**Kick-off: pole-mounted 12 kV circuit breaker**

Distribution utilities need a breaker that clears faults on overhead 12 kV lines and gives line crews a break they can see. We will develop an outdoor three-pole vacuum circuit breaker with a ganged disconnector and current transformers on the outer phases. Expect 1,500 a year. It sells by tender in the middle of the market: cost counts, but after reliability.

**Duty**
- 630 A, 50 Hz, with a rise of 65 K at most in 40 °C air; 20 kA breaking and for 4 s, 50 kA peak; 10,000 operations.
- 42 kV for one minute and 75 kV impulse; 48 and 85 kV across the open disconnector.
- Rain and heavy pollution: creepage 31 mm per kV (372 mm). Live metal stays 120 mm from earth in air, in every position. Box IP54.

**Operation**
- By 24 V DC, 15 A at most, and ready to close again within 20 s.
- By hand without any supply, with 60 N at most on a hand lever. Closing speed must not depend on the operator.
- An overcurrent must be able to trip it with the battery flat, from 600/5 A transformers.
- The disconnector is worked with a hook stick. It must not move while the breaker is closed, and the breaker must not close with the disconnector part-way. Closing for tests with it fully open is wanted.
- A hand lever that an interlock blocks must stand a 100 N pull.

**Fit**
- Poles 340 mm apart.
- Pole bracket: four M12 bolts on 925 x 160 mm.
- Line lugs: two M12 bolts, 40 mm apart. Each line may pull 500 N along, 250 N across and 300 N down.
- At most 1,200 mm wide, 850 deep and 1,100 high, over everything that moves.
- At most 120 kg, lifted complete. Interrupters must be replaceable in a workshop.

Processes and suppliers are open.

The designer's answer:

**1. What has to be moved, and how hard**
Each interrupter gets a 9 mm gap and 2 mm of wipe. I take 2,000 N a contact to hold it shut at 50 kA peak, an estimate to be tested. Over the wipe a contact spring goes from 1,560 to 2,000 N: 3.6 J, or 11 J for three. The opening spring adds (310 + 770)/2 N x 21.6 mm = 12 J. A closing must therefore store about 23 J, besides what moves the masses.

**2. Three dry poles on one box**
A common oil tank is the old answer. Three phases at 340 mm need about 920 x 400 x 350 mm, or 129 litres. That is some 113 kg of oil against 120 kg for everything. Three resin poles on a box of 3 mm stainless sheet stay dry, and the box only has to carry them and keep rain off the mechanism.

**3. A pole that comes apart**
Casting the interrupter solidly into resin saves a joint, but a worn contact then scraps the pole. I split the pole at a collar with five M8 bolts. The epoxy upper housing pulls off over a greased silicone layer, which fills the space round the ceramic. The collar's seam has a moulded gasket and an O-ring. The upper housing has silicone sheds; the pillar's are cast in its epoxy.

**4. Copper sized at its holes**
Stems and side conductor are 20 mm round: 630/314 = 2.0 A/mm². Round the moving stem's tapped hole about 190 mm² remain, so 3.3 A/mm² over 10 mm. The twin blades are 40 x 4 mm, and at a 10.1 mm bolt hole 239 mm² remain: 2.6 A/mm². The flexible link, 44 x 6 mm of foils, narrows to 30 x 6 mm beside the rod's stud: 3.5 A/mm². I expect that short neck to be the hottest place in a fault. At 20 kA it carries 111 A/mm²: in 4 s that is over 500 K if no heat flows off. How much the full width on both sides takes up has to be worked out; if too little, the link must be thicker.

**5. Closing from a spring**
A coil that closes directly must deliver the work in about 50 ms. For the 23 J alone that is 460 W, or 19 A at 24 V without any loss; we have 15 A. So a spring does it: (480 + 2,270)/2 N x 30 mm = 41 J, 1.8 times the springs it loads. Its speed doesn't depend on the operator.

A 30-tooth ratchet charges it in 15 teeth. The gear motor needs 23.5 N m/81 mm x 9.5 mm = 2.8 N m of its 5. By hand, the 160 mm lever takes 42 N for the ratchet and about 6 N for its return spring.

**6. One bar, one latch**
The cam lifts a rocker; a steel bar takes the motion to three bell cranks with arms of 60 and 30 mm. The closed bar pulls with 3 x 2,000 x 30/60 + 770 = 3,770 N. A trip latch props the rocker. Its nose puts the roller's load, about 3,500 N, only 2 mm off the pivot: 7 N m, or 140 N on the half-shaft 50 mm away. The trip coil turns that shaft with 55 N x 20 mm = 1.1 N m.

A collapsing link would let a trip act at any moment of a closing, but it puts more pivots into the loaded path. With the prop, a trip given during closing waits until the cam has passed, an estimated 50 ms at most.

**7. Blades that lift**
Dropping blades would be simpler to drive. Hinged at 497 mm above the feet and 332 mm long, they would hang down to 165 mm, below the box's top and 66 mm behind it; 120 mm is required. So they swing up through 82°, driven by insulated push rods from one shaft.

The posts stand on a beam that the lines twist. Each line gives about 157 N m, and half of three goes to each end: 236 N m. An angle 40 x 40 x 5 mm would see about 380 MPa. A square tube 40 x 40 x 3 mm sees about 29 MPa away from its holes.

**8. Interlocks that block the cause**
The drive bar pushes a plunger into a notched strap on the disconnector's linkage, so a closed breaker locks the blades. The closing half-shaft can turn far enough to free its latch only if a feeler finds its window in the same strap. That stops lever and coil alike and stores no command. A pawl also bars the closing pull while the breaker is closed.

**9. Tripping on a flat battery**
The transformer core is 1,260 mm² with 120 turns: at 1.6 T it gives 4.44 x 50 x 120 x 0.00126 x 1.6 = 54 V, or 270 VA at 5 A. An overcurrent release of 260 VA and 40 N would leave only 10 VA for winding and leads, and a larger core makes a larger ring on the pole. So the release has 8% fewer turns: at the same 5 A, its power and its force both fall to 0.92² = 0.85, or 220 VA and 34 N.

On the half-shaft that is 34 N x 21 mm = 0.71 N m. I reckon with 140 N x 6 mm x 0.35 = 0.29 N m of friction in notch and bearings, and 20 N x 12 mm = 0.24 N m from the return spring: 0.53 N m.

**How the pieces are made**
- Box, mechanism plates, levers, side plates: laser-cut, and folded where they need it, which suits 1,500 a year without press tools.
- Pillars, housings, transformer bodies: epoxy gelled under pressure round threaded inserts; walls need draft.
- Sheds and sleeves: injected silicone.
- Interrupters: ground, metallised alumina, brazed in a vacuum furnace.
- Top terminals, hinge clamps, shaft bearings: forged, then machined on their seats.
- Half-shafts and spring crank: investment-cast alloy steel, ground where they work.
- Cam, ratchet, latches, rollers: hardened and ground.
- Guide bushes: moulded PA6.

**Bought**
Gear motor, coils, hydraulic buffer, switches, relay, socket, needle bearings, one-way bearing, seals, fasteners.

**Order of assembly**
1. Weld and polish the box; fit the interlock guide and buffer.
2. Bolt on pillars and crank brackets.
3. Join interrupter, link and rod on the bench, lower them in, screw the link down, and push the upper housing over.
4. Fit bell cranks, contact springs, feeler, plunger and transformers.
5. Lift in the finished mechanism from below; add drive bar and main springs.
6. Fit front shafts and let their wall bushes find their place before tightening. Add levers, pointers and wiring.
7. Bolt on the disconnector frame; fit blades and interlock.
8. Set gap, wipe and opening speed; test; close the cover.

**Check against the brief**
- Pole pitch, bracket and lug holes: met, as given.
- Size: met. 1,068 mm wide and 746 deep; 970 high with the blades open and the long lever down, and about 1,010 with the longer push rods; allowed are 1,200, 850 and 1,100.
- Mass: estimated at 90 to 103 kg; to be weighed.
- Creepage: met on the push rods. With small sheds of 44 mm throughout, the push rods would have 365 mm against 372. Two of the three are 52 mm wide, which adds about 7 mm each: 379 mm. The lowest stays at 44 mm, as it passes close by the posts' sheds. The way from the hinge clamps over the transformers' stems is about as long, and has to be worked out.
- Air clearance to earth: missed. Bare metal keeps it, with only 2 mm to spare. The smallest there is 122 mm, from the push rods' lower fittings to the hinge clamps with the blades open. The upper ends of these fittings come within about 86 mm, under only 2.5 mm of silicone; whether that place stands the impulse is to be tested. Push rods 40 mm longer, with the shaft as much lower, bring it to about 125 mm. They move the whole disconnector: side plates, beam and interlock must be laid out anew, and the height grows to about 1,010 mm.
- Withstand voltages, breaking, short-time current, 65 K rise, 10,000 operations, IP54: to be tested, the short-time current once the link's heat is worked out.
- Supply: 8.3 A for a trip while the motor runs at 2.8 A makes 11.1 A of 15; the motor's starting surge is to be tested, and limited if it adds more than 3.9 A.
- Recharging: met, 15 turns at 60 rpm = 15 s, against 20.
- Closing speed independent of the operator: met, the spring sets it.
- Hand force: 48 N before bearing friction, against 60; to be tested.
- Flat-battery trip: missed as yet. The release has 270 VA for its 220, to be tested. But it also needs a separate controller that works without the battery and switches the transformers to the release; which one, and what it draws from them, has to be worked out.
- Interlock functions: missed in two points: the locked disconnector keeps about 3° of play at its shaft, or 13 mm at the jaws, and the breaker can close with the blades as far from home. Closing with them fully open is met by the feeler's second window. The strap's notch and windows must be cut closer; how close the clevis can be set has to be worked out.
- Blocked hand lever: 100 N x 115/22 = about 520 N in the release link; to be tested.
- Line pulls: about 29 MPa in the beam's full section; its bending and its 20 mm holes have to be worked out, and the complete frame and poles tested.
- Hook stick: three jaws with two faces each, 300 N and a friction of 0.2 give 360 N; x 278/117 x 105/314 that is a pull of about 290 N, which is heavy. That pull, and a hard pull on the locked disconnector, are to be tested. If crews find it too much, the lever must be longer.
- Visible break: met, the blades stand open in the air, 82° from closed.
- Replaceable interrupter: met. It lifts out once the bottom cover, top terminal, stud nut, five collar bolts, upper housing, the link's two screws and the wipe nut are off.
- Cost: not costed.

The model that follows still has the old push rods' length, with their shaft and frame, and the old interlock strap. All of these must be changed there before it can be released. The model also still lacks the separate controller for the flat-battery trip.

design.py (build123d, millimetres) builds the pieces and their assembly, and ends with product, the parts list, where each made piece names the folder of its shop programs. Its other words: bodies: what moves as one, the first standing still; joins: how the copies of a body hold; joints: a tree, each at 0 in the pose drawn; stops: copies that meet at the end of a range; loops: pins that close a linkage; followers: pushed along until they touch; springs: their two ends; order: each copy with the way it comes from, and how far; show: about six seconds of the product at work; stands: false if it is held, hung or bolted down; mounted: what a wall, door or bench holds; yearly: how many are made in a year; spec: the ratings, loads, sizes and flows of such a product; drives: what moves each axis; tools: tool points with their payload; harnesses: wires and cables with their ends, holds and runs, cut to length; fills: oil, gas, sand, potting or vacuum in a vessel, not drawn. Part 1 of 7:

FILE: design.py
"""Outdoor 12 kV, 630 A three-pole vacuum circuit breaker with current transformers and a ganged disconnector."""
from math import acos, asin, atan2, cos, degrees, dist, hypot, radians, sin, sqrt, tan

from build123d import *


# ---------------------------------------------------------------- plane geometry
LOW = (Align.CENTER, Align.CENTER, Align.MIN)
CUT = Mode.SUBTRACT
UP, DOWN, FRONT, BACK, LEFT, RIGHT = (0, 0, 1), (0, 0, -1), (0, -1, 0), (0, 1, 0), (-1, 0, 0), (1, 0, 0)


def polar(r, angle, at=(0, 0)):
    return (at[0] + r * cos(radians(angle)), at[1] + r * sin(radians(angle)))


def bearing(a, b):
    return degrees(atan2(b[1] - a[1], b[0] - a[0]))


def turn(p, angle, at=(0, 0)):
    """The point p of a frame that stands at `at`, turned by angle."""
    return polar(hypot(*p), bearing((0, 0), p) + angle, at)


def less(a, b):
    return (a[0] - b[0], a[1] - b[1])


# ---------------------------------------------------------------- sizes: fits and standard parts
SLIDING, RUNNING, SEATED, RACE = 0.06, 0.04, 0.02, 0.01  # a shaft is so much under size where it slides, where it runs, where it is only located, and under needles (h6)
PRESSED, DOWEL_GRIP, SLOT_PLAY = 0.03, 0.02, 0.25  # a pressed shaft is over size, a dowel's hole under size, and a laser-cut slot wider than its pin
ROOT_R, ROOT_LEAD, CAST_R = 0.5, 0.6, 1  # at inside corners of hardened pieces; the chamfer of a hub that clears it; in investment castings
CIRCLIPS, CIRCLIP_W = {12: (11.5, 15, 1), 14: (13.4, 17.6, 1), 16: (15.2, 20, 1)}, 1.1  # DIN 471, by shaft: groove, outside, thick
E_CLIPS, E_CLIP_PLAY = {5: (4, 9, 0.7), 8: (6, 12, 0.7), 10: (8, 16, 1)}, 0.05  # DIN 6799, likewise
NEEDLE_CUPS = {12: (16, 10, 1.5, 22), 14: (20, 12, 2, 19), 16: (22, 12, 2, 22), 20: (26, 12, 2, 26)}  # HK1210, HK1412, HK1612, HK2012, by shaft: outside, wide, needle, count
WASHERS = {3: (9, 3.2, 0.8), 4: (12, 4.3, 1), 6: (12, 6.4, 1.6), 8: (16, 8.4, 1.6), 10: (20, 10.5, 2), 12: (24, 13, 2.5)}  # ISO 7089, M3 and M4 ISO 7093: outside, hole, thick
WASHER_T = {d: t for d, (_, _, t) in WASHERS.items()}
SMALL_WASHER = (7, 3.2, 0.5)  # ISO 7089 M3
LOCK_NUT_H = {6: 7, 8: 9.2, 10: 11.4, 12: 14.4}  # ISO 7040
ROLL_PIN, CLEVIS_PIN_D, CLEVIS_PIN_END = (6, 3.6), 8, 3.5  # ISO 8752: outside, bore; ISO 2341 B, from its split pin's hole to its end
CONICAL_M6, CONICAL_M8 = (14, 6.4, 1.5), (18, 8.4, 2)  # DIN 6796, pressed flat
LOCK_WASHER = (11.8, 6.8, 1.6)  # DIN 127 B 6, pressed flat
STUD_L, STUD_FLANGE = 20, 1  # weld studs ISO 13918

# ---------------------------------------------------------------- sizes: box
PITCH = 340
POLES = (-PITCH, 0, PITCH)
SHEET = 3
BOX_END, BOX_TOP, BOX_FRONT, BOX_BACK = 445, 210, -92, 122
BOX_MID = (BOX_FRONT + BOX_BACK) / 2
INSIDE_END, CEILING = BOX_END - SHEET, BOX_TOP - SHEET
SKIRT_OUT, SKIRT_FROM, SKIRT_TO = 8, 72, 60
SKIRT_EDGE = 34
FOOT_END, FOOT_SLOT, FOOT_SLOTS = 477, (13, 23), (925, 160)
RIM_Z, RIM_T, RIM_W = 38, 5, 15
BUFFER_BOSS_D, BUFFER_BOSS_L, BUFFER_Z = 38, 30, 61  # the boss lies on the rim, which is as wide as that there and stiffens the end wall
RIM = (2 * INSIDE_END, BOX_BACK - BOX_FRONT + 2 * (SKIRT_OUT - SHEET))
GASKET_T, GASKET_GAP = 2, 1.7  # the inserts of pillars and CTs stand out by the gap, and bear on the box
FOAM_T, FOAM_GAP, COVER_T = 3, 2, 1.2
COVER_Z, BREATHER_AT, BREATHER_D = RIM_Z - FOAM_GAP, (250, 60), 12
COVER_SCREWS = [(x, s * (RIM[1] - RIM_W) / 2) for x in range(-400, 401, 100) for s in (-1, 1)] + [(s * (RIM[0] - RIM_W) / 2, 0) for s in (-1, 1)]
PARTITION_X, PARTITION_T, PARTITION_LOW = 66, 6, 80
STIFFENER_X, STIFFENER_T, STIFFENER_ENDS, STIFFENER_BELLY = 59, 4, (80, 18), (45, 45)  # from the last pole; y and depth
LUG_X, LUG_W, LUG_H, LUG_HOLE = 180, 30, 45, 17
HOLDER_OUT, HOLDER_T = 9, 1.5
NAME_AT, NAME_SIZE, NAME_RIVET_IN = (311, 164), (130, 82), 6
BLANK_AT, BLANK_SIZE = (156, 171), (122, 68)
SIGN_AT, SIGN_SIZE, SIGN_T, SIGN_SCREWS = (-157, 88), (114, 30), 2, 102
EARTH_AT, EARTH_BOSS_L = (413, 95), 12
HANDLE_AT, HANDLE_W, HANDLE_DROP, HANDLE_LEAN, HANDLE_D = (-451.5, 151), 156, 89, 36.2, 8
EYE_L, EYE_FROM, EYE_BORE = 32, 38, 8.3

# ---------------------------------------------------------------- sizes: pole
POLE_TOP, UPPER_D = 680, 117
UPPER_SHEDS, UPPER_SHED_TOP, SHED_PITCH = (152, 143, 152, 143, 152, 143, 143), 659, 22.6
COLLAR_D, COLLAR_LOW, COLLAR_SEAM, COLLAR_TOP = 146, 433, 451, 494
PILLAR_D, PILLAR_SHEDS, PILLAR_SHED_TOP = 92, (127, 115, 127, 115, 127), 375.5
PILLAR_FOOT_D, PILLAR_FOOT_TOP, PILLAR_Z = 155, 252, BOX_TOP + GASKET_GAP
COLLAR_BOLTS = [polar(59.5, 270 + 72 * k) for k in range(5)]
FOOT_BOLT = 42
FOOT_BOLTS = [(a * FOOT_BOLT, b * FOOT_BOLT) for a in (-1, 1) for b in (-1, 1)]
PILLAR_BORE, CHAMBER_D, CHAMBER_LOW, SPIGOT_D, SPIGOT_TOP, SPIGOT_SEAL, ROD_HOLE = (72, 56), 80, 462, 98, 480, 474, 44
GUSSETS, GUSSET_OUT, GUSSET_H, GUSSET_T, RESIN_DRAFT = (0, 90, 180), 22, 28, 10, 2  # along the mould's pull, and in its parting
FOOT_POCKET_R, FOOT_POCKET_W, FOOT_POCKET_ARC, FOOT_POCKET_H = 55, 22, 36, 30  # cored between the inserts, for an even wall
SEAM_GASKET_D, SEAM_GASKET, SEAM_GROOVE = 137, 3, (4.5, 2.4)  # a square cord; its groove, wide and deep
INSERT_M8, INSERT_M10, INSERT_M12 = (8, 13, 23), (10, 17, 29), (12, 20, 30)  # thread, outside, length
INSERT_WAIST, INSERT_FLOOR = (0.4, 0.7), 3
STUD_NUT_H, STUD_NUT_AF, STUD_TOP, FINE_PITCH = 14, 32, 717, 1.5
FORGE_DRAFT, FORGE_STOCK = 3, 1
TERMINAL_H, TERMINAL_D, TERMINAL_LUG, TERMINAL_BOLT, SLIT = 21, 38, (28, 33), (12, 23, 10), 2
PAD_W, PAD_T, PAD_L, PAD_RISE, PAD_HOLE, PAD_HOLES = 60, 7, 83, 24, 13.5, (20, 60)  # bar end 60, which lies flat over 80
PAD_KNEE, PAD_BEND = (-21, TERMINAL_H - PAD_T / 2), 8
CONDUCTOR_Z, CONDUCTOR_D, SLEEVE_D = 453, 20, 32
OUTLET_D, SADDLE_FLANK, SADDLE_PLAY, BRAZE_GAP = 34, 30, 0.1, 0.08  # seat and conductor are cast into the pillar, whose resin covers them out through the collar
SLEEVE_FROM, NOSE_D, NOSE_TO = 78, 27, 108  # the sleeve is bonded over the outlet's primed nose
CT_POLES, CT_D, CT_FROM, CT_TO = (-PITCH, PITCH), 154, 102, 160
CT_MIDDLE = (CT_FROM + CT_TO) / 2
CT_SEAT = CT_MIDDLE - BOX_BACK - GASKET_GAP
CT_STEM_Y, CT_STEM_D, CT_SHED_D, CT_SHEDS = 138, 26, 54, (351, 313.5, 276, 238.5)
CT_CORE = (60, 130, 36)  # bore, outside, wide: with 120 turns it saturates at 54 V, so it gives the overcurrent release 270 VA at 5 A
CT_WINDING, CT_FOOT, CT_FOOT_Z, CT_BOLTS = 4, (66, 40), 180, 44
CT_RATIO, CT_TUBE_D, CT_TUBE_WALL, CT_TUBE_BEND, CT_TUBE_END = (600, 5), 8, 1, 14, 108

# ---------------------------------------------------------------- sizes: interrupter and rod, drawn open
GAP, WIPE, WEAR = 9, 2, 3
BOTTLE_LOW, BOTTLE_TOP, CAP_H, CAP_T, CAP_D, CAP_HOLE = 525, 665, 10, 1.5, 82, 26
CERAMIC_D, CERAMIC_BORE, RIB_Z, RIB_BORE, RIB_T = 86, 76, 564, 61, 6
SHIELD_SEAT_D, SHIELD_SEAT_H = 75, 5  # ground with the rib's top, 1 wider than the arc shield, which gains 0.6 on it at the braze's 800 C
HOUSING_BORE, HOUSING_DRAFT, BUFFER_SQUEEZE, STUD_SEAL_SEAT = 91, 0.5, 0.4, (30.8, 4)  # at the bottle's top; the seat is for an O-ring 26 x 3
STEM_D, STEM_LOW, STEM_NECK, STEM_FLAT, STEM_FLAT_TO, STEM_HOLE = 20, 493, 571, 8.5, BOTTLE_LOW + 22, 26  # closed, its clamp is 4 under the guide bush, which leaves room for the contacts' wear
CONTACT_D, CONTACT_T, CONTACT_Z, CONTACT_SEAT = 50, 10, 594, (16, 3)
CONTACT_SLOT, CONTACT_SLOTS = 3, [(turn((16, 0), a), turn((16, 24), a)) for a in range(0, 360, 90)]
SHIELD_T, ARC_SHIELD_BEND, BELLOWS_SHIELD, END_SHIELD = 1, 2.2, (46, STEM_D, 20), (70, 42, 13)  # outside, hole, deep
ARC_SHIELD = [(30, SHIELD_T / 2), (36.5, SHIELD_T / 2), (36.5, 68), (33, 75)]  # 11 clear of the contacts, and 7 of the bellows shield
BELLOWS, BELLOWS_PLY, BELLOWS_FOLDS, BELLOWS_FREE = (40, 28, STEM_NECK - SHIELD_T - BOTTLE_LOW - CAP_T), 0.12, 13, 51
SEAT_LOW, SEAT_TOP, SEAT_FROM, SEAT_TO, SEAT_SCREWS, SEAT_THREAD = 440, 466, 16, 38, [(-15, 24), (15, 24)], 18
FOIL_W, FOIL_T, FOIL_BEND, FOIL_ENDS, FOILS = 44, 6, -16, (31, 16), 60
CLAMP_H, CLAMP_END, CLAMP_SCREW = 16, -26, -17
ROD_LOW, ROD_TOP, ROD_STUD_LOW, ROD_STUD_IN = 215, 425, 370, 19
ROD_STUD_ROOT, ROD_STUD_WAIST = 16, (14, 380, 386)  # across, from, to

# ---------------------------------------------------------------- sizes: linkage, as (x, z)
PIVOT_Z, SHORT_ARM, LONG_ARM, PIVOT_D = 112, 30, 60, 16
TILT = bearing((0, 0), (SHORT_ARM, (GAP + WIPE) / 2))
CLOSED = 2 * TILT
LIFTED, STOPPED = CLOSED + 0.7, CLOSED + 1.2  # the cam lifts the rocker a little further, so that the trip latch can drop in
CRANK_GAP, CRANK_T, CHEEK_Y, CHEEK_T, CHEEK_WINDOW, CHEEK_WINDOW_Z = 26, 5, 19, 4, (50, 50, 8), 160
HUB_END, HUB_SEAT, HUB_BORE, BAR_PIN_D, BAR_BUSH_D = CHEEK_Y - 0.2, 24, 18, 10, 14
EYE_SLOT, EYE_ENDS = 12.1, [(0.2 - SHORT_ARM, 0), (-0.8 - SHORT_ARM, 0)]  # the trunnion goes straight up as the crank swings
TRUNNION, TRUNNION_LOW, TRUNNION_PIN, TRUNNION_BORE = (22, CRANK_GAP - 1, 28), 10, 12 - SEATED, 12.1
TRUNNION_Z = PIVOT_Z - (GAP + WIPE) / 2
CONTACT_SPRING, CONTACT_SPRING_Z = (35, 7, 65), TRUNNION_Z + 21  # outside, wire, fitted
CONTACT_SPRING_COILS, CONTACT_SPRING_FREE = 5, 72  # 2,000 N after the wipe
SPRING_SEAT = (37, 13, 3)  # washer ISO 7093 M12
GUIDE_ROD_LOW, GUIDE_ROD_TOP, GUIDE_ROD_THREAD = TRUNNION_Z - 27, ROD_LOW + 20, 22
GUIDE_ROD_SHOULDER = CONTACT_SPRING_Z + CONTACT_SPRING[2] + SPRING_SEAT[2]
GUIDE_ROD_FLATS = (16, GUIDE_ROD_SHOULDER + 4.5, ROD_LOW - 4)  # across, from, to
KEY_SOCKET, KEY_PILOT, KEY_LEAD_D = (6, 7), (6.2, 9), 7.4  # across and deep; the lead-in is the lathe's centre too
ROCKER = (-108, PIVOT_Z)
CRANKS = [(x + SHORT_ARM, PIVOT_Z) for x in POLES]
TIE_PINS = [CRANKS[0], (-SHORT_ARM, PIVOT_Z)]  # they join the mechanism's plates to the brackets of two poles, so that the box's top isn't bent
TIE_THREAD, TIE_HOLE = (10, 20), 12.5  # a bolt clamps each end to its plate; the wide holes take up what folding and welding leave
BAR_PINS = [polar(LONG_ARM, 270 + TILT, p) for p in (*CRANKS, ROCKER)]
BAR_Z, BAR_TRAVEL = BAR_PINS[0][1], 2 * LONG_ARM * sin(radians(TILT))
BAR_W, BAR_T, BAR_END = 25, 8, 395
SPRING_TAB_X, SPRING_TAB, SPRING_TAB_T, HORN_TOP = 130, (22, 32), 6, 100  # welded astride the bar's horn
TENSIONER, TENSIONER_L = (158.5, PIVOT_Z), 40  # the eye bolt that sets the opening spring, and with it the opening speed
BUFFER_THREAD, BUFFER_L, BUFFER_ROD_D, BUFFER_STROKE, BUFFER_NUT = 25, 44, 12, 8, (32, 6)  # it takes 14 J, and is screwed in or out to set the contacts' gap
GUIDE_AT, GUIDE_D, GUIDE_OUT, GUIDE_SHOULDER_D, GUIDE_STUD_D, GUIDE_STUD_END, GUIDE_PIN = (9, 72), 48, 16, 14, 8, 49, 44.5
PLUNGER_D, PLUNGER_DROP, PLUNGER_PIN_X, PLUNGER_FLAT = 12, 14, -372, 25
SEAL_SEAT, FLAG_SEAL, FLAG_SEAL_GROOVE = (15.3, 2.6), (4.8, 1.9), (5, 2.5)  # for an O-ring 12 x 2; an O-ring JIS B 2401 P5, and its groove
PLUNGER_AT = (GUIDE_AT[0], GUIDE_AT[1] - PLUNGER_DROP)
FEELER_AT, FEELER_D, FEELER_BODY_D, FEELER_FORK, FEELER_STROKE, FEELER_SEAL_SEAT = (-7, 73), 6, 10, 9, 11, (8.6, 2)  # the seat is for an O-ring 6 x 1.5
FEELER_SPRING, FEELER_SPRING_COILS, FEELER_SPRING_FREE = (8.4, 0.7, 40), 22, 66  # 6 to 9 N
GUIDE_SCREWS = [polar(18, a) for a in (90, 210, 330)]

# ---------------------------------------------------------------- sizes: front controls, as (x, z)
CONTROL, CONTROL_TILT, CONTROL_REACH, CONTROL_Y, CONTROL_SET = (-295, 154), 5, 115, -122, 17
CHARGE, CHARGE_TILT, CHARGE_REACH, CHARGE_Y = (-118, 132), 20, 160, -132
LEVER_W, LEVER_T, RING_D, RING_BORE, LEVER_STUD, LEVER_THREAD = 30, 4, 60, 42, 19, 12.5
LABEL, LABEL_T, LABEL_RIVETS, RIVET_HOLE, CONTROL_LABEL, CHARGE_LABEL = (48, 29), 0.5, 40, 2.1, 63, 106
FLAG, FLAG_ANGLE, FLAG_Y, FLAG_L = (-161, 154), 249, -105, 67
POINTER, POINTER_ANGLE, POINTER_Y, POINTER_L = (148, 100), 120, -110, 64
WALL_BUSH_D, WALL_FLANGE, WALL_BUSH_OUT, WALL_CLIP_Y, WALL_SHAFT_D, FLAG_SHAFT_D = 46, 6, 15, BOX_FRONT + 6.1, 12, 8
WALL_SCREWS = [polar(18, a) for a in (60, 180, 300)]
WALL_HOLE, WALL_SCREW_HOLE, FLAG_BUSH_L = 21.5, 4.5, 16  # a bush finds its place on the shaft before its screws are tightened
FLAG_CLIP_Y = BOX_FRONT + FLAG_BUSH_L - 1.9
CONTROL_RANGE, CHARGE_STROKE, POINTER_SWING = (-30, 26), 55, 62.9
FORK_PIN = (POINTER[0] + BAR_TRAVEL / 2, POINTER[1] + BAR_TRAVEL / 2 * tan(radians(POINTER_ANGLE)))
FORK_Y, FORK_T = 24, 4
POINTER_T, POINTER_SEAT_D, POINTER_FLATS, POINTER_EYE, POINTER_HOLE = 2, 7.94, 5.94, (8.1, 6.1), 12
LEVER_SEAT, LEVER_EYE = (16, 10), (16.2, 10.2)  # diameter, across the flats
CRANK_SEAT, FLAG_FORK_SEAT, FORK_SEAT = (11.8, 9), (7, 5), (8, 6)  # diameter, across the flats; they slide on by hand

# ---------------------------------------------------------------- sizes: spring mechanism, as (x, z)
PLATE_T, FRONT_PLATE_Y, REAR_PLATE_Y, PLATE_LOW, PLATE_LEFT, PLATE_RIGHT, PLATE_WING = 5, -52, 24, 63, -282, -60, (-312, 195)
FRONT_FACE, REAR_FACE = FRONT_PLATE_Y - PLATE_T, REAR_PLATE_Y + PLATE_T
PLATE_STUDS_X, PLATE_STUD_IN = {FRONT_FACE: (-99, -70), REAR_PLATE_Y: (-272, -252, -99, -70)}, 22  # a tie bolt holds the front plate's left end
CAM, CAM_W, CAM_SHAFT_D, KEYED_D, CAM_COLLAR_D = (-170, 116), 14, 20, 22, 26
HOUSING_D, BACKSTOP_HOUSING_D, HOUSING_L, HOUSING_FLANGE = 32, 55, 16, 3
BACKSTOP_D, BACKSTOP_W, BACKSTOP_RACES, BACKSTOP_RELIEF = 47, 14, (28, 40), 0.5  # a one-way ball bearing CSK20P, with the sizes of a 6204
BACKSTOP_GRIP, BACKSTOP_KEY = (0.012, 0.016), (4.5, 1.6)  # its seats are k6 and N6; its keyway's depth in the shaft and in the inner ring
BACKSTOP_Y, BACKSTOP_FLOOR_HOLE = FRONT_FACE - HOUSING_FLANGE + BACKSTOP_W / 2, 25
OVERRUN = 3  # the discharged spring's crank stands so far past its dead centre; a closing throws it up to 85 further, and the backstop keeps that gain
CHARGED, DWELL_TO, KEY = 185, 340, (6, 12, 3.5, 2.8)  # key DIN 6885 A: wide, long, depth in the shaft and in the hub
LIFT_RATES = [(187, 0), (207, 12), (225, 12), (237, 2.4), (301, 0.8), (307, 0)]  # the shaft's angle, and how fast the cam rises there
CAM_CLEAR = 0.6  # degrees of the rocker: the opening ends on the buffer, short of the cam
ROLLER_D, ROLLER_PIN_D, CAM_ROLLER, LATCH_ROLLER = 20, 12, polar(52, 127.5), polar(64, 95.5)
ROCKER_STOP = turn(polar(17.1, bearing((0, 0), LATCH_ROLLER) - 90, LATCH_ROLLER), TILT - STOPPED, ROCKER)
CROSS_BARS, CROSS_BAR_HOLE = [(-272, 74), (-235, 186), ROCKER_STOP, (-70, 76)], 16
THROW, CRANK_PIN_D, CRANK_ROLLER_D, WEB_Y, WEB_T = 15, 14, 22, 32.2, 19
WEB_R, WEB_SEAT, WEB_GRIP, WEB_PIN_ANGLE, WEB_PIN_L, FLAG_SEAT_D, FLAG_SEAT = 18, (18, 16.5), 0.06, 130, 32, 12, (9, FRONT_FACE - 8, FRONT_FACE - 3.2)
SPRING_PIN, CRANK_ROLLER_Y, CRANK_ROLLER_W, CRANK_ROLLER_LEAD = polar(THROW, -OVERRUN, CAM), WEB_Y + WEB_T + 0.2, 7, 0.4
LOBE_ARM, LOBE_R, LOBE_FROM, LOBE_DWELL = 21, 6, 90 - (CHARGED + OVERRUN + 7.5), 24  # the crank's lobe stops the motor only once the spring has pulled it off the pawl
FLAG_PIN, FLAG_FORK_Y = polar(THROW, 180, CAM), FRONT_FACE - 9
FLAG_FORK_ANGLE = bearing(FLAG, FLAG_PIN)
CLOSING_SPRING_Y, CLOSING_WIRE, SPRING_EYE = 82, 8, (36, CAM[1])
SHEAVE_D, SHEAVE_ROOT, SHEAVE_GROOVE, SHEAVE_W = 27.5, 24, 8.5, 13
SHEAVE_Y, SHEAVE_CLIP_Y = CLOSING_SPRING_Y - SHEAVE_W / 2, CLOSING_SPRING_Y + SHEAVE_W / 2 + 0.1
TEETH, TOOTH_TIP, TOOTH_ROOT, TOOTH_LAND, GULLET, RATCHET_Y, IDLE_LAND = 30, 36, 32, 1, (28, 1.6), -19, 5.5
KEYWAYS = [(0, KEYED_D / 2 - KEY[2]), (RATCHET_Y - CAM_W / 2, KEYED_D / 2 - KEY[2]), (BACKSTOP_Y + 1, CAM_SHAFT_D / 2 - BACKSTOP_KEY[0])]  # y, and floor from the axis
PAWL_R, PAWL_LEAD, PAWL_W, PAWL_LAG, PAWL_RIDE, PAWL_PIN_D = 46, 26, 6, 1.5, 2.1, 8
PAWL_PIN_SEAT, PIN_COLLAR_D, STUD_THREAD = 12, 15, 12  # a pin's pressed end and its collar, across; a stud's threaded end beyond the plate
HAND_PAWL_OFF, MOTOR_PAWL_OFF = 6, 8  # from their arms: each has its own half of the wheel's width
HOLD_TOOTH, MOTOR_TOOTH, STROKES = 6, 14, TEETH // 2  # teeth from the hand pawl's, and strokes to charge the spring
IDLE_TEETH = (MOTOR_TOOTH + STROKES, STROKES)  # under the motor's and the hand's pawl once it is charged
PAWL_BACK = [polar(TOOTH_TIP + 2, -PAWL_LEAD, (-PAWL_R, 0)), polar(PAWL_R + 1, -17, (-PAWL_R, 0))]
PAWL_SPRING, PAWL_SPRING_COILS, PAWL_SPRING_WOUND = (11, 0.8, 3.5), 3, 60  # mean diameter, wire, length
PAWL_HOOK = turn((3, -0.45), bearing(*PAWL_BACK), PAWL_BACK[0])
PAWL_SPRING_TIPS = [(PAWL_SPRING[0] / 2, 0, -PAWL_SPRING[2] - 1.4), (PAWL_SPRING[0] / 2, -sqrt(hypot(*PAWL_HOOK) ** 2 - PAWL_SPRING[0] ** 2 / 4), 4)]
PAWL_SPRING_LEG = bearing((0, 0), PAWL_HOOK) + bearing((0, 0), PAWL_SPRING_TIPS[1])
ARM_T, HAND_ARM_Y, MOTOR_ARM_Y, ARM_JOURNAL_Y = 5, -38.8, -33.5, -45
SMALL_CRANK, SMALL_CRANK_T, HAND_CRANK_ANGLE, HAND_CRANK_Y, CONTROL_CRANK_Y = 22, 6, 75, -44.2, -67
HAND_PIN = polar(SMALL_CRANK, HAND_CRANK_ANGLE, CHARGE)
HAND_ARM = bearing(CAM, HAND_PIN)
HAND_STOPS = [turn((SMALL_CRANK + 1, s * 14), HAND_CRANK_ANGLE - a, CHARGE) for s, a in ((1, 0), (-1, CHARGE_STROKE))]  # the heads of two cap screws
HAND_STOP_HOLE = 6.1
MOTOR_ARM = HAND_ARM + MOTOR_TOOTH * 360 / TEETH
HOLD_ARM = HAND_ARM - PAWL_LAG + HOLD_TOOTH * 360 / TEETH
FIRST_TOOTH = HAND_ARM - PAWL_LAG - PAWL_LEAD - 0.05
PAWLS = [polar(PAWL_R, a, CAM) for a in (HAND_ARM, MOTOR_ARM, HOLD_ARM)]
MOTOR_THROW, MOTOR_REACH, MOTOR_Y, MOTOR_PLATE_T = 9.5, 71, -10, 4
MOTOR_CRANK_T, MOTOR_CRANK_PIN, MOTOR_SEAT = 12, (10, 6), (8.02, 3.02)
MOTOR_PIN = polar(MOTOR_REACH, MOTOR_ARM, CAM)
MOTOR = polar(MOTOR_THROW, MOTOR_ARM - 90, MOTOR_PIN)
MOTOR_SCREWS = [polar(16, 90 * k) for k in range(4)]
GEARBOX_HOLES = [turn(p, 45) for p in MOTOR_SCREWS]
MOTOR_PILLARS = [polar(31, a) for a in (135, 315)]
LATCH, TRIP_SHAFT, CLOSE_SHAFT, HALF_D, HALF_TURN = (-165, 178), (-214, 168), (-257, 168), 12, 20
TRIP_LATCH_T, TRIP_LATCH_Y, TRIP_LATCH_HUB, CLOSE_LATCH_T, CLOSE_LATCH_Y = 12, 4, 13.5, 6, 57
LATCH_PLAY = 1  # between a latch on its stop and the half-shaft that has to turn in behind it
TRIP_NOTCH, CLOSE_NOTCH = (TRIP_LATCH_Y - TRIP_LATCH_T - 1, TRIP_LATCH_Y + 1), (CLOSE_LATCH_Y - CLOSE_LATCH_T - 1, CLOSE_LATCH_Y + 1)  # the ground faces
TRIP_JOURNAL, CLOSE_JOURNAL, HALF_CLIP_Y, AXLE_END = (-34, REAR_FACE + 6), (FRONT_FACE - 3.1, CLOSE_NOTCH[1]), REAR_FACE + 3.1, 12
TRIP_NOSE_CENTRE, TRIP_NOSE_SPAN = (0, 2), (-2.5, 6.5)  # the nose is an arc about this point, so the roller's 3,530 N keep their arm up to its corner: 7 N m against 2.2
LATCHED_ROLLER = less(turn(LATCH_ROLLER, -TILT, ROCKER), LATCH)
TRIP_NOSE_R, TRIP_NOSE = dist(TRIP_NOSE_CENTRE, LATCHED_ROLLER) - ROLLER_D / 2 - 0.03, bearing(TRIP_NOSE_CENTRE, LATCHED_ROLLER)
CLOSE_NOSE = 86  # the way the crank's roller presses its latch: off the pivot, so that the freed latch lets go
CLOSE_NOSE_AT = less(polar(CRANK_ROLLER_D / 2 + 0.03, CLOSE_NOSE, polar(THROW, -CHARGED - OVERRUN, CAM)), LATCH)
TRIP_LEAN = 6  # the open breaker's half-shaft leans on the latch's rim
TRIP_ANGLE = bearing(TRIP_SHAFT, LATCH) - TRIP_LEAN
CLOSE_ANGLE = bearing(CLOSE_SHAFT, LATCH) + HALF_TURN
TRIP_PADDLE, CLOSE_PADDLE, PADDLE_FLAT, PADDLE_W, PADDLE_T, PADDLE_Y = 180, -16, 4, 16, 4, -69
PADDLE_ARMS, PADDLE_HOOK, PADDLE_BOSS, FINGER_W = (25, 29), 12, 16, 12
HALF_COLLAR, HALF_NECK, NOTCH_RELIEF = 14, (10.6, 2), (2.5, 0.3)  # run-outs for the grinding wheel: across and wide; wide and deep
FINGER_WINDOW = turn((PADDLE_FLAT + PADDLE_T / 2, PADDLE_ARMS[1] - FINGER_W / 2 + 1), TRIP_ANGLE + TRIP_PADDLE - 2.5, TRIP_SHAFT)
TRIPPED = 14.2
TRIP_HEEL, CLOSE_HEEL = 168, 208  # the edges with which the latches rest on their stops
TRIP_EAR, TRIP_ANCHOR, TRIP_STOP = polar(19, 97), (-120, 192), turn((42, -3.02), TRIP_HEEL, LATCH)
CLOSE_EAR, CLOSE_ANCHOR, CLOSE_STOP = polar(40, 197), (-205, 130), turn((62, 3.02), CLOSE_HEEL, LATCH)
SHORT_POST, LONG_POST, CRANK_POST = 10.5, 20, (10, 19)  # how far out their grooves lie
POST_HOLE, POST_HEAD, POST_GROOVE, HOOK_WRAP = 4, 6, (2.4, 2), 200
RETURN_POST, RETURN_SPRING_Y = (-152, 188), FRONT_PLATE_Y + LONG_POST
CONTROL_PIN = polar(SMALL_CRANK, 270, CONTROL)
LINK_STUD, LINK_TOOTH_Z, LINK_Y, LINK_T = (-235, 124), 143, -62, 4
LINK_LUG, LINK_LUG_W, CENTRING_POST, CENTRING_SPRING_Y = (-272, 100), 12, (-293.5, 76), LINK_Y - LINK_T - SHORT_POST
LOCKOUT, LOCKOUT_SWING, LOCKOUT_PIN = (LINK_STUD[0], 102), 9, (-244, BAR_Z)  # the bar's pin holds the pawl off the link's lug only over the last 7.7 of the opening
LOCKOUT_HOOK, LOCKOUT_TAIL = (LINK_LUG[0] - 4.5 - LOCKOUT[0], 3.5), (LOCKOUT_PIN[0] + 4 - LOCKOUT[0], -55)  # their corners, from the pivot
LOCKOUT_STOP = turn((LOCKOUT_TAIL[0] - 3.02, -32), -LOCKOUT_SWING, LOCKOUT)
FEELER_PIVOT, FEELER_NOSE, FEELER_KNEE, FEELER_FOOT = (-296, 186), (-276.5, 159), (-278.5, 118), (-286, FEELER_AT[1])
FEELER_T, FEELER_NOSE_R, FEELER_FOOT_R, FEELER_SEAT, FEELER_AXLE_L, FEELER_SWING = 5, 12.5, 5, 12, 55, 5.5
FEELER_PIN_L, FEELER_PIN_ANGLE = 18, 250  # across the close half-shaft
SOLENOID_AXIS, SOLENOID_NOSE, SOLENOID_STROKE = 13, 12, 8
SOLENOID, SOLENOID_CORE, SOLENOID_POLE, SOLENOID_SCREWS, POLE_CONE = (52, 30, 26), 14, 20, [(0, 0), (20, 0)], 8
SOLENOID_AMPS, SOLENOID_FORCE = 8.3, (55, 85)  # N at 24 V, at the start and the end of the stroke; the closing half-shaft with its feeler takes about 40
OVERCURRENT_FRAME, OVERCURRENT_CORE, OVERCURRENT_POLE, OVERCURRENT_SCREWS, OVERCURRENT_FORCE = (48, 28, 26), 14, 10, [(-10, 0), (10, 0)], 34
SOLENOIDS = [(-295.5, 188), (-176, 188), (-262, 147)]  # close, trip, overcurrent
LIMIT_AT, LIMIT_HOLES, LIMIT_PLUNGER = (CAM[0] - 6.3, CAM[1] - 35.75), [(-11.1, 5.15), (11.1, -5.15)], (6.3, 10.75)
LIMIT_SET_HOLE = 5  # in the rear plate: the switch is set by up to 1 each way, so that it changes over as the spring is latched
LIMIT_SIZE, LIMIT_T, TAB_W, TAB_T = (27.8, 15.9), 10.3, 4.8, 0.5  # a miniature snap-action switch DIN 41635 A, with flat tabs
AUX_Y, AUX_SCREWS, AUX_STUDS = 40, [(-15, -15), (15, 15)], [(POINTER[0] + s * 14, 58) for s in (-1, 1)]

# ---------------------------------------------------------------- sizes: wiring
AUX_SIZE, AUX_TERMINALS = (42, 50), {pin + n: (x, 5 + 8 * k) for k, pin in enumerate((11, 23, 31, 43, 51, 63)) for n, x in enumerate((-8, 8))}
LIMIT_TABS, MOTOR_TAGS = {"COM": (-9, -13), "NC": (19, 4.5), "NO": (19, -1.5)}, [(-13.8, 0), (13.8, 0)]
RELAY_AT, RELAY_SIZE, RELAY_SCREWS, RELAY_TERMINALS = (POINTER[0], 158), (50, 50, 20), [(0, -19), (0, 19)], {"A1": 12, "A2": 4, 15: -4, 18: -12}
TRIP_LEADS, LEADS_D = (SOLENOIDS[1][0] + SOLENOID[0] / 2, SOLENOIDS[1][1] + 9), 5
CT_WIRE = "2.5 mm2 PTFE"  # a CT's loop carries 167 A while the breaker bears 20 kA, for 4 s
STRIP_AT, STRIP_POLES, STRIP_PITCH, STRIP_W, STRIP_ENTRY, STRIP_SCREWS = (5, 145), 16, 10, 19, 8, 168
SOCKET_AT, SOCKET_IN, SOCKET_SCREWS = (65, 135), 14, [(a * 15.5, b * 15.5) for a in (-1, 1) for b in (-1, 1)]
PARTITION_FACE, FRONT_WALL, REAR_WALL = PARTITION_X + PARTITION_T, BOX_FRONT + SHEET, BOX_BACK - SHEET
FRONT_LOOM, REAR_LOOM, EARTH_STUD = (-74, 188), (102, 182), (66, 94)  # on the partition, as (y, z)
EARTH_RING_X, EARTH_RING_T = PARTITION_FACE + STUD_FLANGE + WASHER_T[6], 0.8  # the ring terminal on the earth stud
COIL_GROMMET, COIL_HOLE = (-257, 141), (-275, 179)  # in the rear and the front plate, as (x, z)
GROMMET, SMALL_GROMMET = (20, 14, 23), (12, 7, 14)  # hole, bore, lips
LOOP_T, LOOP_W, LOOP_H, LOOP_SPAN, LOOP_FOOT = 1, 8, 10, 14, 10
TIE_LOOPS = {  # where it stands, the way it stands out, the way the bundle runs, and that bundle's diameter
    "r1": ((-235, REAR_WALL, REAR_LOOM[1]), FRONT, RIGHT, 7),
    "r2": ((-150, REAR_WALL, REAR_LOOM[1]), FRONT, RIGHT, 9),
    "r3": ((-10, REAR_WALL, REAR_LOOM[1]), FRONT, RIGHT, 9),
    "r4": ((215, REAR_WALL, REAR_LOOM[1]), FRONT, RIGHT, 4),
    "m1": ((-212, REAR_WALL, 138), FRONT, DOWN, 6),
    "t1": ((105, 72, CEILING), DOWN, FRONT, 12),
    "t2": ((100, 22, CEILING), DOWN, FRONT, 11),
    "t3": ((95, -28, CEILING), DOWN, FRONT, 8),
    "f1": ((10, FRONT_WALL, FRONT_LOOM[1]), BACK, LEFT, 5),
    "f2": ((-110, FRONT_WALL, FRONT_LOOM[1]), BACK, LEFT, 5),
    "s1": ((310, REAR_WALL, 110), FRONT, LEFT, 12),
    "s2": ((175, REAR_WALL, 90), FRONT, LEFT, 12),
    "s3": ((PARTITION_FACE, 25, 90), RIGHT, FRONT, 11),
}

# ---------------------------------------------------------------- sizes: disconnector, as (y, z)
FRAME_X, FRAME_T, FRAME_BEND, FRAME_FLANGE, FRAME_TOP, FRAME_LOW, FRAME_KNEE, FRAME_TIP, FRAME_SLOPE = 455, 5, 7.5, 40, 204, 95, 254, 432, 24
BACKING, BACKING_T, BACKING_Z, BACKING_HOLES = (20, 100), 12, 145, [(0, z) for z in (-35, 0, 35)]
BACKING_AT = [(s * (INSIDE_END - BACKING[0] / 2), BACKING_Z) for s in (-1, 1)]
FRAME_BOLTS = [(x, z + up) for x, z in BACKING_AT for _, up in BACKING_HOLES]
SHAFT, SHAFT_D, SHAFT_WALL, SHAFT_TURN, SHAFT_END = (250, 142), 26.9, 3.2, 116, FRAME_X + 4  # open, the cranks stand 5 past their dead centre, and the blades' weight keeps them on the stop
HUB_D, HUB_L, LEVER_HUB_L = 36, 21, 36
BEARING_BOLTS, BEARING_L, BEARING_BORE, BEARING_SPIGOT = [polar(30, a) for a in (19, 199)], 14, 27.1, 34
LONG_LEVER_X, LONG_LEVER, LONG_LEVER_ANGLE, LONG_LABEL = -589, (314, 45, 6), 134, 205
HOOK_RING_D, HOOK_RING_WIRE = 56, 6
HINGE, BLADE_SLOPE, BLADE_L, BLADE_W, BLADE_T, TONGUE_T = (208, 497), 24, 332, 40, 4, 10
HINGE_CLAMP_L, HINGE_CLAMP_W, HINGE_CLAMP_BOLT = 22, 16, 429
ROD_PIN_AT, JAW_BOLT_AT, BLADE_PIN_L, CRANK_PIN_L = 117, 278, 25, 20
ROD_PIN, JAW_BOLT = polar(ROD_PIN_AT, -BLADE_SLOPE, HINGE), polar(JAW_BOLT_AT, -BLADE_SLOPE, HINGE)
BLADE_SPRING, BLADE_SPRING_COILS, BLADE_SPRING_FREE = (18, 3, 18), 3, 22.3  # 300 N on the greased contacts
SHAFT_CRANK, SHAFT_CRANK_ANGLE, SHAFT_CRANK_T = 105, -23.5, 6
CRANK_PIN = polar(SHAFT_CRANK, SHAFT_CRANK_ANGLE, SHAFT)
PUSH_ANGLE = bearing(CRANK_PIN, ROD_PIN)
PUSH_FROM, PUSH_TO, PUSH_D, PUSH_END_D, PUSH_SHEDS, PUSH_SHED_TOP = 52, 265, 24, 29, (66, 52, 66, 52, 66, 44), 233  # the lowest shed is smaller, as it passes close by the posts' sheds
PUSH_FITTING, PUSH_CORE_D = (22, 42, 20), 14  # outside, length, socket
POST_BASE, POST_LEAN, POST_H, POST_D, POST_END_D = (391, 128), 22, 230, 38, 49
POST_SHEDS, POST_SHED_TOP, COMPOSITE_PITCH = (100, 85, 100, 85, 100), 177, 28.5
POST_FITTING, POST_CORE_D, POST_BOLTS = (44, 42, 22), 26, 32
POST_TOP = polar(POST_H, 90 - POST_LEAN, POST_BASE)
JAW_W, JAW_T, JAW_FROM, JAW_TO = 50, 6, -26, 125  # bar end 50
TONGUE_W, TONGUE_H, TONGUE_LEAD = 38, 44, (2.5, 8)
BEAM_W, BEAM_T, BEAM_R, BEAM_ACCESS = 40, 3, 6, 20  # square tube, as the lines' pull twists it
LOCK_X, LOCK_CRANK, LOCK_ANGLE = -468, 42, 141
LOCK_WINDOW = (-1, 2)  # the breaker can close while the shaft is within these degrees of a stop; at 2 the jaws still have two thirds of their overlap
LOCK_PIN = polar(LOCK_CRANK, LOCK_ANGLE, SHAFT)
LOCK_L, LOCK_WAY = dist(LOCK_PIN, GUIDE_AT), bearing(LOCK_PIN, GUIDE_AT)
CLEVIS_L, CLEVIS_W, LOCK_ROD_D, LOCK_STRAP_FROM, LOCK_STRAP_OVER, LOCK_STRAP_W, LOCK_STRAP_T = 52, 15, 12, 146, 21, 30, 5
STRAP_PLAY, STRAP_FLOAT, KEEPER_D, GUIDE_PIN_D = 1, 0.3, 12, 2.5  # to the ends of plunger and feeler; to the shoulder and the keeper, between which it slides
GUIDE_SHOULDER, KEEPER_FROM = [s * (LOCK_STRAP_T / 2 + STRAP_FLOAT) - LOCK_X - BOX_END for s in (-1, 1)]
KEEPER_L = GUIDE_PIN - GUIDE_PIN_D - KEEPER_FROM
CLEVIS_H, CLEVIS_NOSE, CLEVIS_GAP, CLEVIS_THREAD, LOCK_ROD_THREAD = 18, 11, 6.5, 18, 36
QUADRANT_X, QUADRANT_HORN, STOP_PIN_R = FRAME_T + BEARING_L + 0.5 - FRAME_X, 248, 48
STOP_PIN_ANGLE = QUADRANT_HORN - degrees(asin(13 / STOP_PIN_R))
STOP_PIN_AT, STOP_PIN_D = polar(STOP_PIN_R, STOP_PIN_ANGLE), 10  # in a third ear of the bearing


# ---------------------------------------------------------------- features
def outline(points, mode=Mode.ADD):
    """A polygon in the open sketch; a third number rounds that corner."""
    with BuildSketch() as shape:
        Polygon(*[p[:2] for p in points], align=None)
        for radius in {p[2] for p in points if len(p) > 2}:
            fillet([v for v in shape.vertices() if any(p[2:] == (radius,) and dist(p[:2], (v.X, v.Y)) < 1e-5 for p in points)], radius)
    add(shape.sketch, mode=mode)


def folded(line, t, radius):
    """The corners of a bent sheet's section, from its middle line."""
    ways = [bearing(a, b) for a, b in zip(line, line[1:])]
    sides = {1: [], -1: []}
    for p, before, after in zip(line, ways[:1] + ways, ways + ways[-1:]):
        bend = (after - before + 180) % 360 - 180
        for s, corners in sides.items():
            corner = polar(t / 2 / cos(radians(bend / 2)), before + bend / 2 + 90 * s, p)
            corners.append((*corner, radius if bend * s > 0 else radius + t) if abs(bend) > 0.01 else corner)
    return sides[1] + sides[-1][::-1]


def arm(a, ra, b, rb, mode=Mode.ADD):
    """Two round ends and the straight flanks between them, in the open sketch."""
    way, flank = bearing(a, b), degrees(acos((ra - rb) / dist(a, b)))
    with BuildSketch() as shape:
        with BuildLine():
            ThreePointArc(polar(ra, way + flank, a), polar(ra, way + 180, a), polar(ra, way - flank, a))
            Line(polar(ra, way - flank, a), polar(rb, way - flank, b))
            ThreePointArc(polar(rb, way - flank, b), polar(rb, way, b), polar(rb, way + flank, b))
            Line(polar(rb, way + flank, b), polar(ra, way + flank, a))
        make_face()
    add(shape.sketch, mode=mode)


def pin_slot(a, b, pin):
    arm(a, (pin + SLOT_PLAY) / 2, b, (pin + SLOT_PLAY) / 2, CUT)


def circles(d, *places, mode=Mode.ADD):
    with Locations(*(places or [(0, 0)])):
        Circle(d / 2, mode=mode)


def holes(d, *places):
    circles(d, *places, mode=CUT)


def two_flats(d, across, mode=CUT):
    """A round with two flats that face along x, in the open sketch."""
    with BuildSketch() as shape:
        Circle(d / 2)
        Rectangle(across, 2 * d, mode=Mode.INTERSECT)
    add(shape.sketch, mode=mode)


def turned(points, mode=Mode.ADD):
    """Revolves the (r, z) outline about z, in the open part."""
    with BuildSketch(Plane.XZ) as section:
        outline(points)
    revolve(section.sketch, Axis.Z, mode=mode)


def stepped(z, *steps, bore=0, lead=0.0, root=0.0, mode=Mode.ADD):
    """A shaft along z from z: each step is (diameter, where it ends); lead chamfers both ends, and root rounds the foot of each shoulder."""
    points, sizes = [], [0, *[d for d, _ in steps], 0]
    for before, (d, to), after in zip(sizes, steps, sizes[2:]):
        points += [(d / 2, end, root) if 0 < root < (beside - d) / 2 else (d / 2, end) for end, beside in ((z, before), (to, after))]
        z = to
    (r0, z0), (r1, z1) = points[0], points[-1]
    if lead:
        points = [(r0 - lead, z0), (r0, z0 + lead), *points[1:-1], (r1, z1 - lead), (r1 - lead, z1)]
    turned([(bore / 2, z0), *points, (bore / 2, z1)], mode)


def drill(d, depth, way, *places, mode=CUT):
    with Locations(*[Plane(p, z_dir=way).location for p in places]):
        Cylinder(d / 2, depth, align=LOW, mode=mode)


def block(xs, ys, zs, mode=Mode.ADD):
    with Locations((min(xs), min(ys), min(zs))):
        Box(*(abs(b - a) for a, b in (xs, ys, zs)), align=Align.MIN, mode=mode)


def mill_flats(across, z0, z1, angle=0.0, root=0.0):
    """Two flats; angle: the way they face; root rounds them into the shoulder at z1."""
    with BuildSketch(Plane.XZ.rotated((0, 0, angle))) as cutter:
        for x in (-across / 2, across / 2):
            outline([(x, z0), (x, z1, root) if root else (x, z1), (8 * x, z1), (8 * x, z0)])
    extrude(cutter.sketch, 4 * across, both=True, mode=CUT)


def hub_leads(d, *mouths):
    """Chamfers a bore along z; each mouth is its height and the way into the piece."""
    for z, way in mouths:
        turned([(0, z), (d / 2 + ROOT_LEAD, z), (d / 2, z + way * ROOT_LEAD), (0, z + way * ROOT_LEAD)], CUT)


def bore_rims(part):
    return part.edges().filter_by(GeomType.CIRCLE).group_by(SortBy.RADIUS)[0]


def sheds(core_d, diameters, top, pitch, rise=4.0, under=1.8):
    """The (r, z) corners of a row of sheds, from the lowest up."""
    points = []
    for k, d in reversed(list(enumerate(diameters))):
        z = top - k * pitch
        points += [(core_d / 2, z - under, 1.5), (d / 2, z - 1, 0.9), (d / 2, z + 1, 0.9), (core_d / 2, z + 1 + rise * (d - core_d) / (max(diameters) - core_d), 2)]
    return points


def corners(size, inset):
    return [(a * (size[0] / 2 - inset), b * (size[1] / 2 - inset)) for a in (-1, 1) for b in (-1, 1)]


def pair(apart, at=(0, 0)):
    return [(at[0] + s * apart / 2, at[1]) for s in (-1, 1)]


def around(at, places):
    return [(at[0] + a, at[1] + b) for a, b in places]


def xz(p, y=0):
    return (p[0], y, p[1])


def make_ring(d, bore, length):
    with BuildPart() as ring:
        stepped(0, (d, length), bore=bore)
    return ring.part


def make_spring(d, wire, length):
    return make_ring(d, d - 2 * wire, length)


def make_plate(size, t, hole, places, radius=1):
    with BuildPart() as plate:
        with BuildSketch():
            RectangleRounded(*size, radius)
            holes(hole, *places)
        extrude(amount=t)
    return plate.part


# ---------------------------------------------------------------- box
def box_section(low):
    front_wall, back_wall = BOX_FRONT + SHEET / 2, BOX_BACK - SHEET / 2
    wall = lambda y, out: [(y + out, low), (y + out, SKIRT_TO), (y, SKIRT_FROM), (y, BOX_TOP - SHEET / 2)]
    return folded(wall(front_wall, -SKIRT_OUT) + wall(back_wall, SKIRT_OUT)[::-1], SHEET, SHEET)


def make_box_shell():
    with BuildPart() as shell:
        with BuildSketch(Plane.YZ):
            outline(box_section(SKIRT_EDGE))
        extrude(amount=INSIDE_END, both=True)
        with BuildSketch(Plane.XY.offset(CEILING)):
            for x in POLES:
                circles(ROD_HOLE, (x, 0))
                circles(11, *around((x, 0), FOOT_BOLTS))
        extrude(amount=SHEET, mode=CUT)
        with BuildSketch(Plane.XZ.offset(-BOX_FRONT)):
            for at in (CONTROL, CHARGE, POINTER):
                circles(WALL_HOLE, at)
                circles(3, *around(at, WALL_SCREWS))
            circles(12, FLAG)
            circles(3, *pair(SIGN_SCREWS, SIGN_AT))
        extrude(amount=-SHEET, mode=CUT)
        with BuildSketch(Plane.XZ.offset(-BOX_BACK)):
            for x in CT_POLES:
                circles(16, (x, CT_FOOT_Z))  # secondary leads
                circles(9, *pair(CT_BOLTS, (x, CT_FOOT_Z)))
            circles(11, *FRAME_BOLTS)
        extrude(amount=SHEET, mode=CUT)
    return shell.part


def end_plate(s):
    """The end wall on side s, which runs down into a foot."""
    edge = box_section(2 * SHEET)[:8]
    with BuildSketch(Plane.YZ.offset(s * INSIDE_END)) as wall:
        outline(edge)
    extrude(wall.sketch, s * SHEET)
    x = s * (BOX_END - SHEET / 2)
    with BuildSketch(Plane.XZ.offset(-edge[-1][0])) as foot:
        outline(folded([(x, 4 * SHEET), (x, SHEET / 2), (s * FOOT_END, SHEET / 2)], SHEET, SHEET))
    extrude(foot.sketch, edge[-1][0] - edge[0][0])
    with BuildSketch() as slots:
        with Locations(*[(s * FOOT_SLOTS[0] / 2, BOX_MID + k * FOOT_SLOTS[1] / 2) for k in (-1, 1)]):
            SlotOverall(FOOT_SLOT[1], FOOT_SLOT[0], rotation=90)  # M12 bolts of the pole bracket
    extrude(slots.sketch, SHEET, mode=CUT)

def make_left_end_plate():
    with BuildPart() as plate:
        end_plate(-1)
        with BuildSketch(Plane.YZ.offset(-BOX_END)):
            circles(PLUNGER_D + 0.5, PLUNGER_AT)
            circles(FEELER_D + 0.5, FEELER_AT)
            circles(3, *around(GUIDE_AT, GUIDE_SCREWS))
        extrude(amount=SHEET, mode=CUT)
    return plate.part


def make_right_end_plate():
    with BuildPart() as plate:
        end_plate(1)
        with BuildSketch(Plane.YZ.offset(INSIDE_END)):
            circles(28, SOCKET_AT)  # control socket
            circles(3, *around(SOCKET_AT, SOCKET_SCREWS))
        extrude(amount=SHEET, mode=CUT)
    return plate.part


def make_cover_rim(t=RIM_T, hole=5, inset=0, right_end=BUFFER_BOSS_L):
    with BuildPart() as rim:
        with BuildSketch():
            Rectangle(RIM[0] - 2 * inset, RIM[1] - 2 * inset)
            with Locations(((RIM_W - right_end) / 2, 0)):
                RectangleRounded(RIM[0] - RIM_W - right_end, RIM[1] - 2 * RIM_W, 6, mode=CUT)
            holes(hole, *COVER_SCREWS)
        extrude(amount=t)
    return rim.part


def make_cover_gasket():
    return make_cover_rim(FOAM_T, 5.5, 1, RIM_W)


def make_bottom_cover():
    with BuildPart() as cover:
        add(make_plate((RIM[0] - 2, RIM[1] - 2), COVER_T, 5.5, COVER_SCREWS, 4))
        drill(BREATHER_D + 0.3, COVER_T, UP, (*BREATHER_AT, 0))
    return cover.part


def make_stiffener():
    """Welded under the box's top, one on each side of the last pole"""
    (end, low), (belly, deep) = STIFFENER_ENDS, STIFFENER_BELLY
    with BuildPart() as stiffener:
        with BuildSketch():
            outline([(FRONT_WALL, CEILING - low), (-end, CEILING - low, 10), (-belly, CEILING - deep, 20), (belly, CEILING - deep, 20), (end, CEILING - low, 10),
                     (REAR_WALL, CEILING - low), (REAR_WALL, CEILING, 6), (FRONT_WALL, CEILING, 6)])
        extrude(amount=STIFFENER_T)
    return stiffener.part


def make_backing_bar():
    """Welded into a rear corner of the box, where it leads the disconnector's bolts into the end wall"""
    with BuildPart() as bar:
        with BuildSketch():
            Rectangle(*BACKING)
            holes(10, *BACKING_HOLES)
        extrude(amount=BACKING_T)
    return bar.part


def make_partition():
    """Stiffens the box and takes the pull of the closing spring."""
    with BuildPart() as partition:
        with BuildSketch():
            outline([(FRONT_WALL, PARTITION_LOW), (REAR_WALL, PARTITION_LOW), (REAR_WALL, CEILING, 6), (FRONT_WALL, CEILING, 6)])
            holes(13, (CLOSING_SPRING_Y, CAM[1]))
            holes(GROMMET[0], FRONT_LOOM, REAR_LOOM)
            holes(3, *pair(STRIP_SCREWS, STRIP_AT))
        extrude(amount=PARTITION_T)
    return partition.part


def make_lifting_lug():
    with BuildPart() as lug:
        with BuildSketch(Plane.YZ):
            outline(folded([(2, LUG_H), (2, 2), (26, 2)], 4, 4))
        extrude(amount=LUG_W / 2, both=True)
        fillet(lug.edges().filter_by(Axis.Y).group_by(Axis.Z)[-1], LUG_W / 2 - 0.5)
        drill(LUG_HOLE, 4, BACK, (0, 0, LUG_H - 16))
    return lug.part


def plate_holder(size):
    x, z = size[0] / 2 + HOLDER_T, HOLDER_OUT - HOLDER_T / 2
    with BuildPart() as holder:
        with BuildSketch(Plane.XZ):
            outline(folded([(-x, 0), (-x, z), (x, z), (x, 0)], HOLDER_T, HOLDER_T))
        extrude(amount=size[1] / 2, both=True)
        drill(3.1, HOLDER_T, DOWN, *[(*p, HOLDER_OUT) for p in corners(size, NAME_RIVET_IN)])
    return holder.part


def make_nameplate_holder():
    return plate_holder(NAME_SIZE)


def make_position_plate():
    return plate_holder(BLANK_SIZE)


def make_nameplate():
    return make_plate(NAME_SIZE, LABEL_T, 3.1, corners(NAME_SIZE, NAME_RIVET_IN))


def make_charge_sign():
    return make_plate(SIGN_SIZE, SIGN_T, 3.4, pair(SIGN_SCREWS))


def make_label():
    return make_plate(LABEL, LABEL_T, RIVET_HOLE, pair(LABEL_RIVETS))


def make_earth_boss():
    return make_ring(22, 12, EARTH_BOSS_L)  # stud M12


def make_buffer_boss():
    with BuildPart() as boss:
        stepped(0, (BUFFER_BOSS_D, BUFFER_BOSS_L), bore=BUFFER_THREAD)
        block((-BUFFER_THREAD, BUFFER_THREAD), (RIM_Z + RIM_T - BUFFER_Z, -BUFFER_BOSS_D), (0, BUFFER_BOSS_L), CUT)
    return boss.part


def make_handle():
    y = HANDLE_W / 2
    with BuildPart() as handle:
        with BuildLine() as path:
            FilletPolyline((0, -EYE_FROM, 0), (0, -y, 0), (0, -y, -HANDLE_DROP), (0, y, -HANDLE_DROP), (0, y, 0), (0, EYE_FROM, 0), radius=HANDLE_D)
        with BuildSketch(Plane((0, -EYE_FROM, 0), z_dir=FRONT)):
            Circle(HANDLE_D / 2)
        sweep(path=path.wire())
    return handle.part
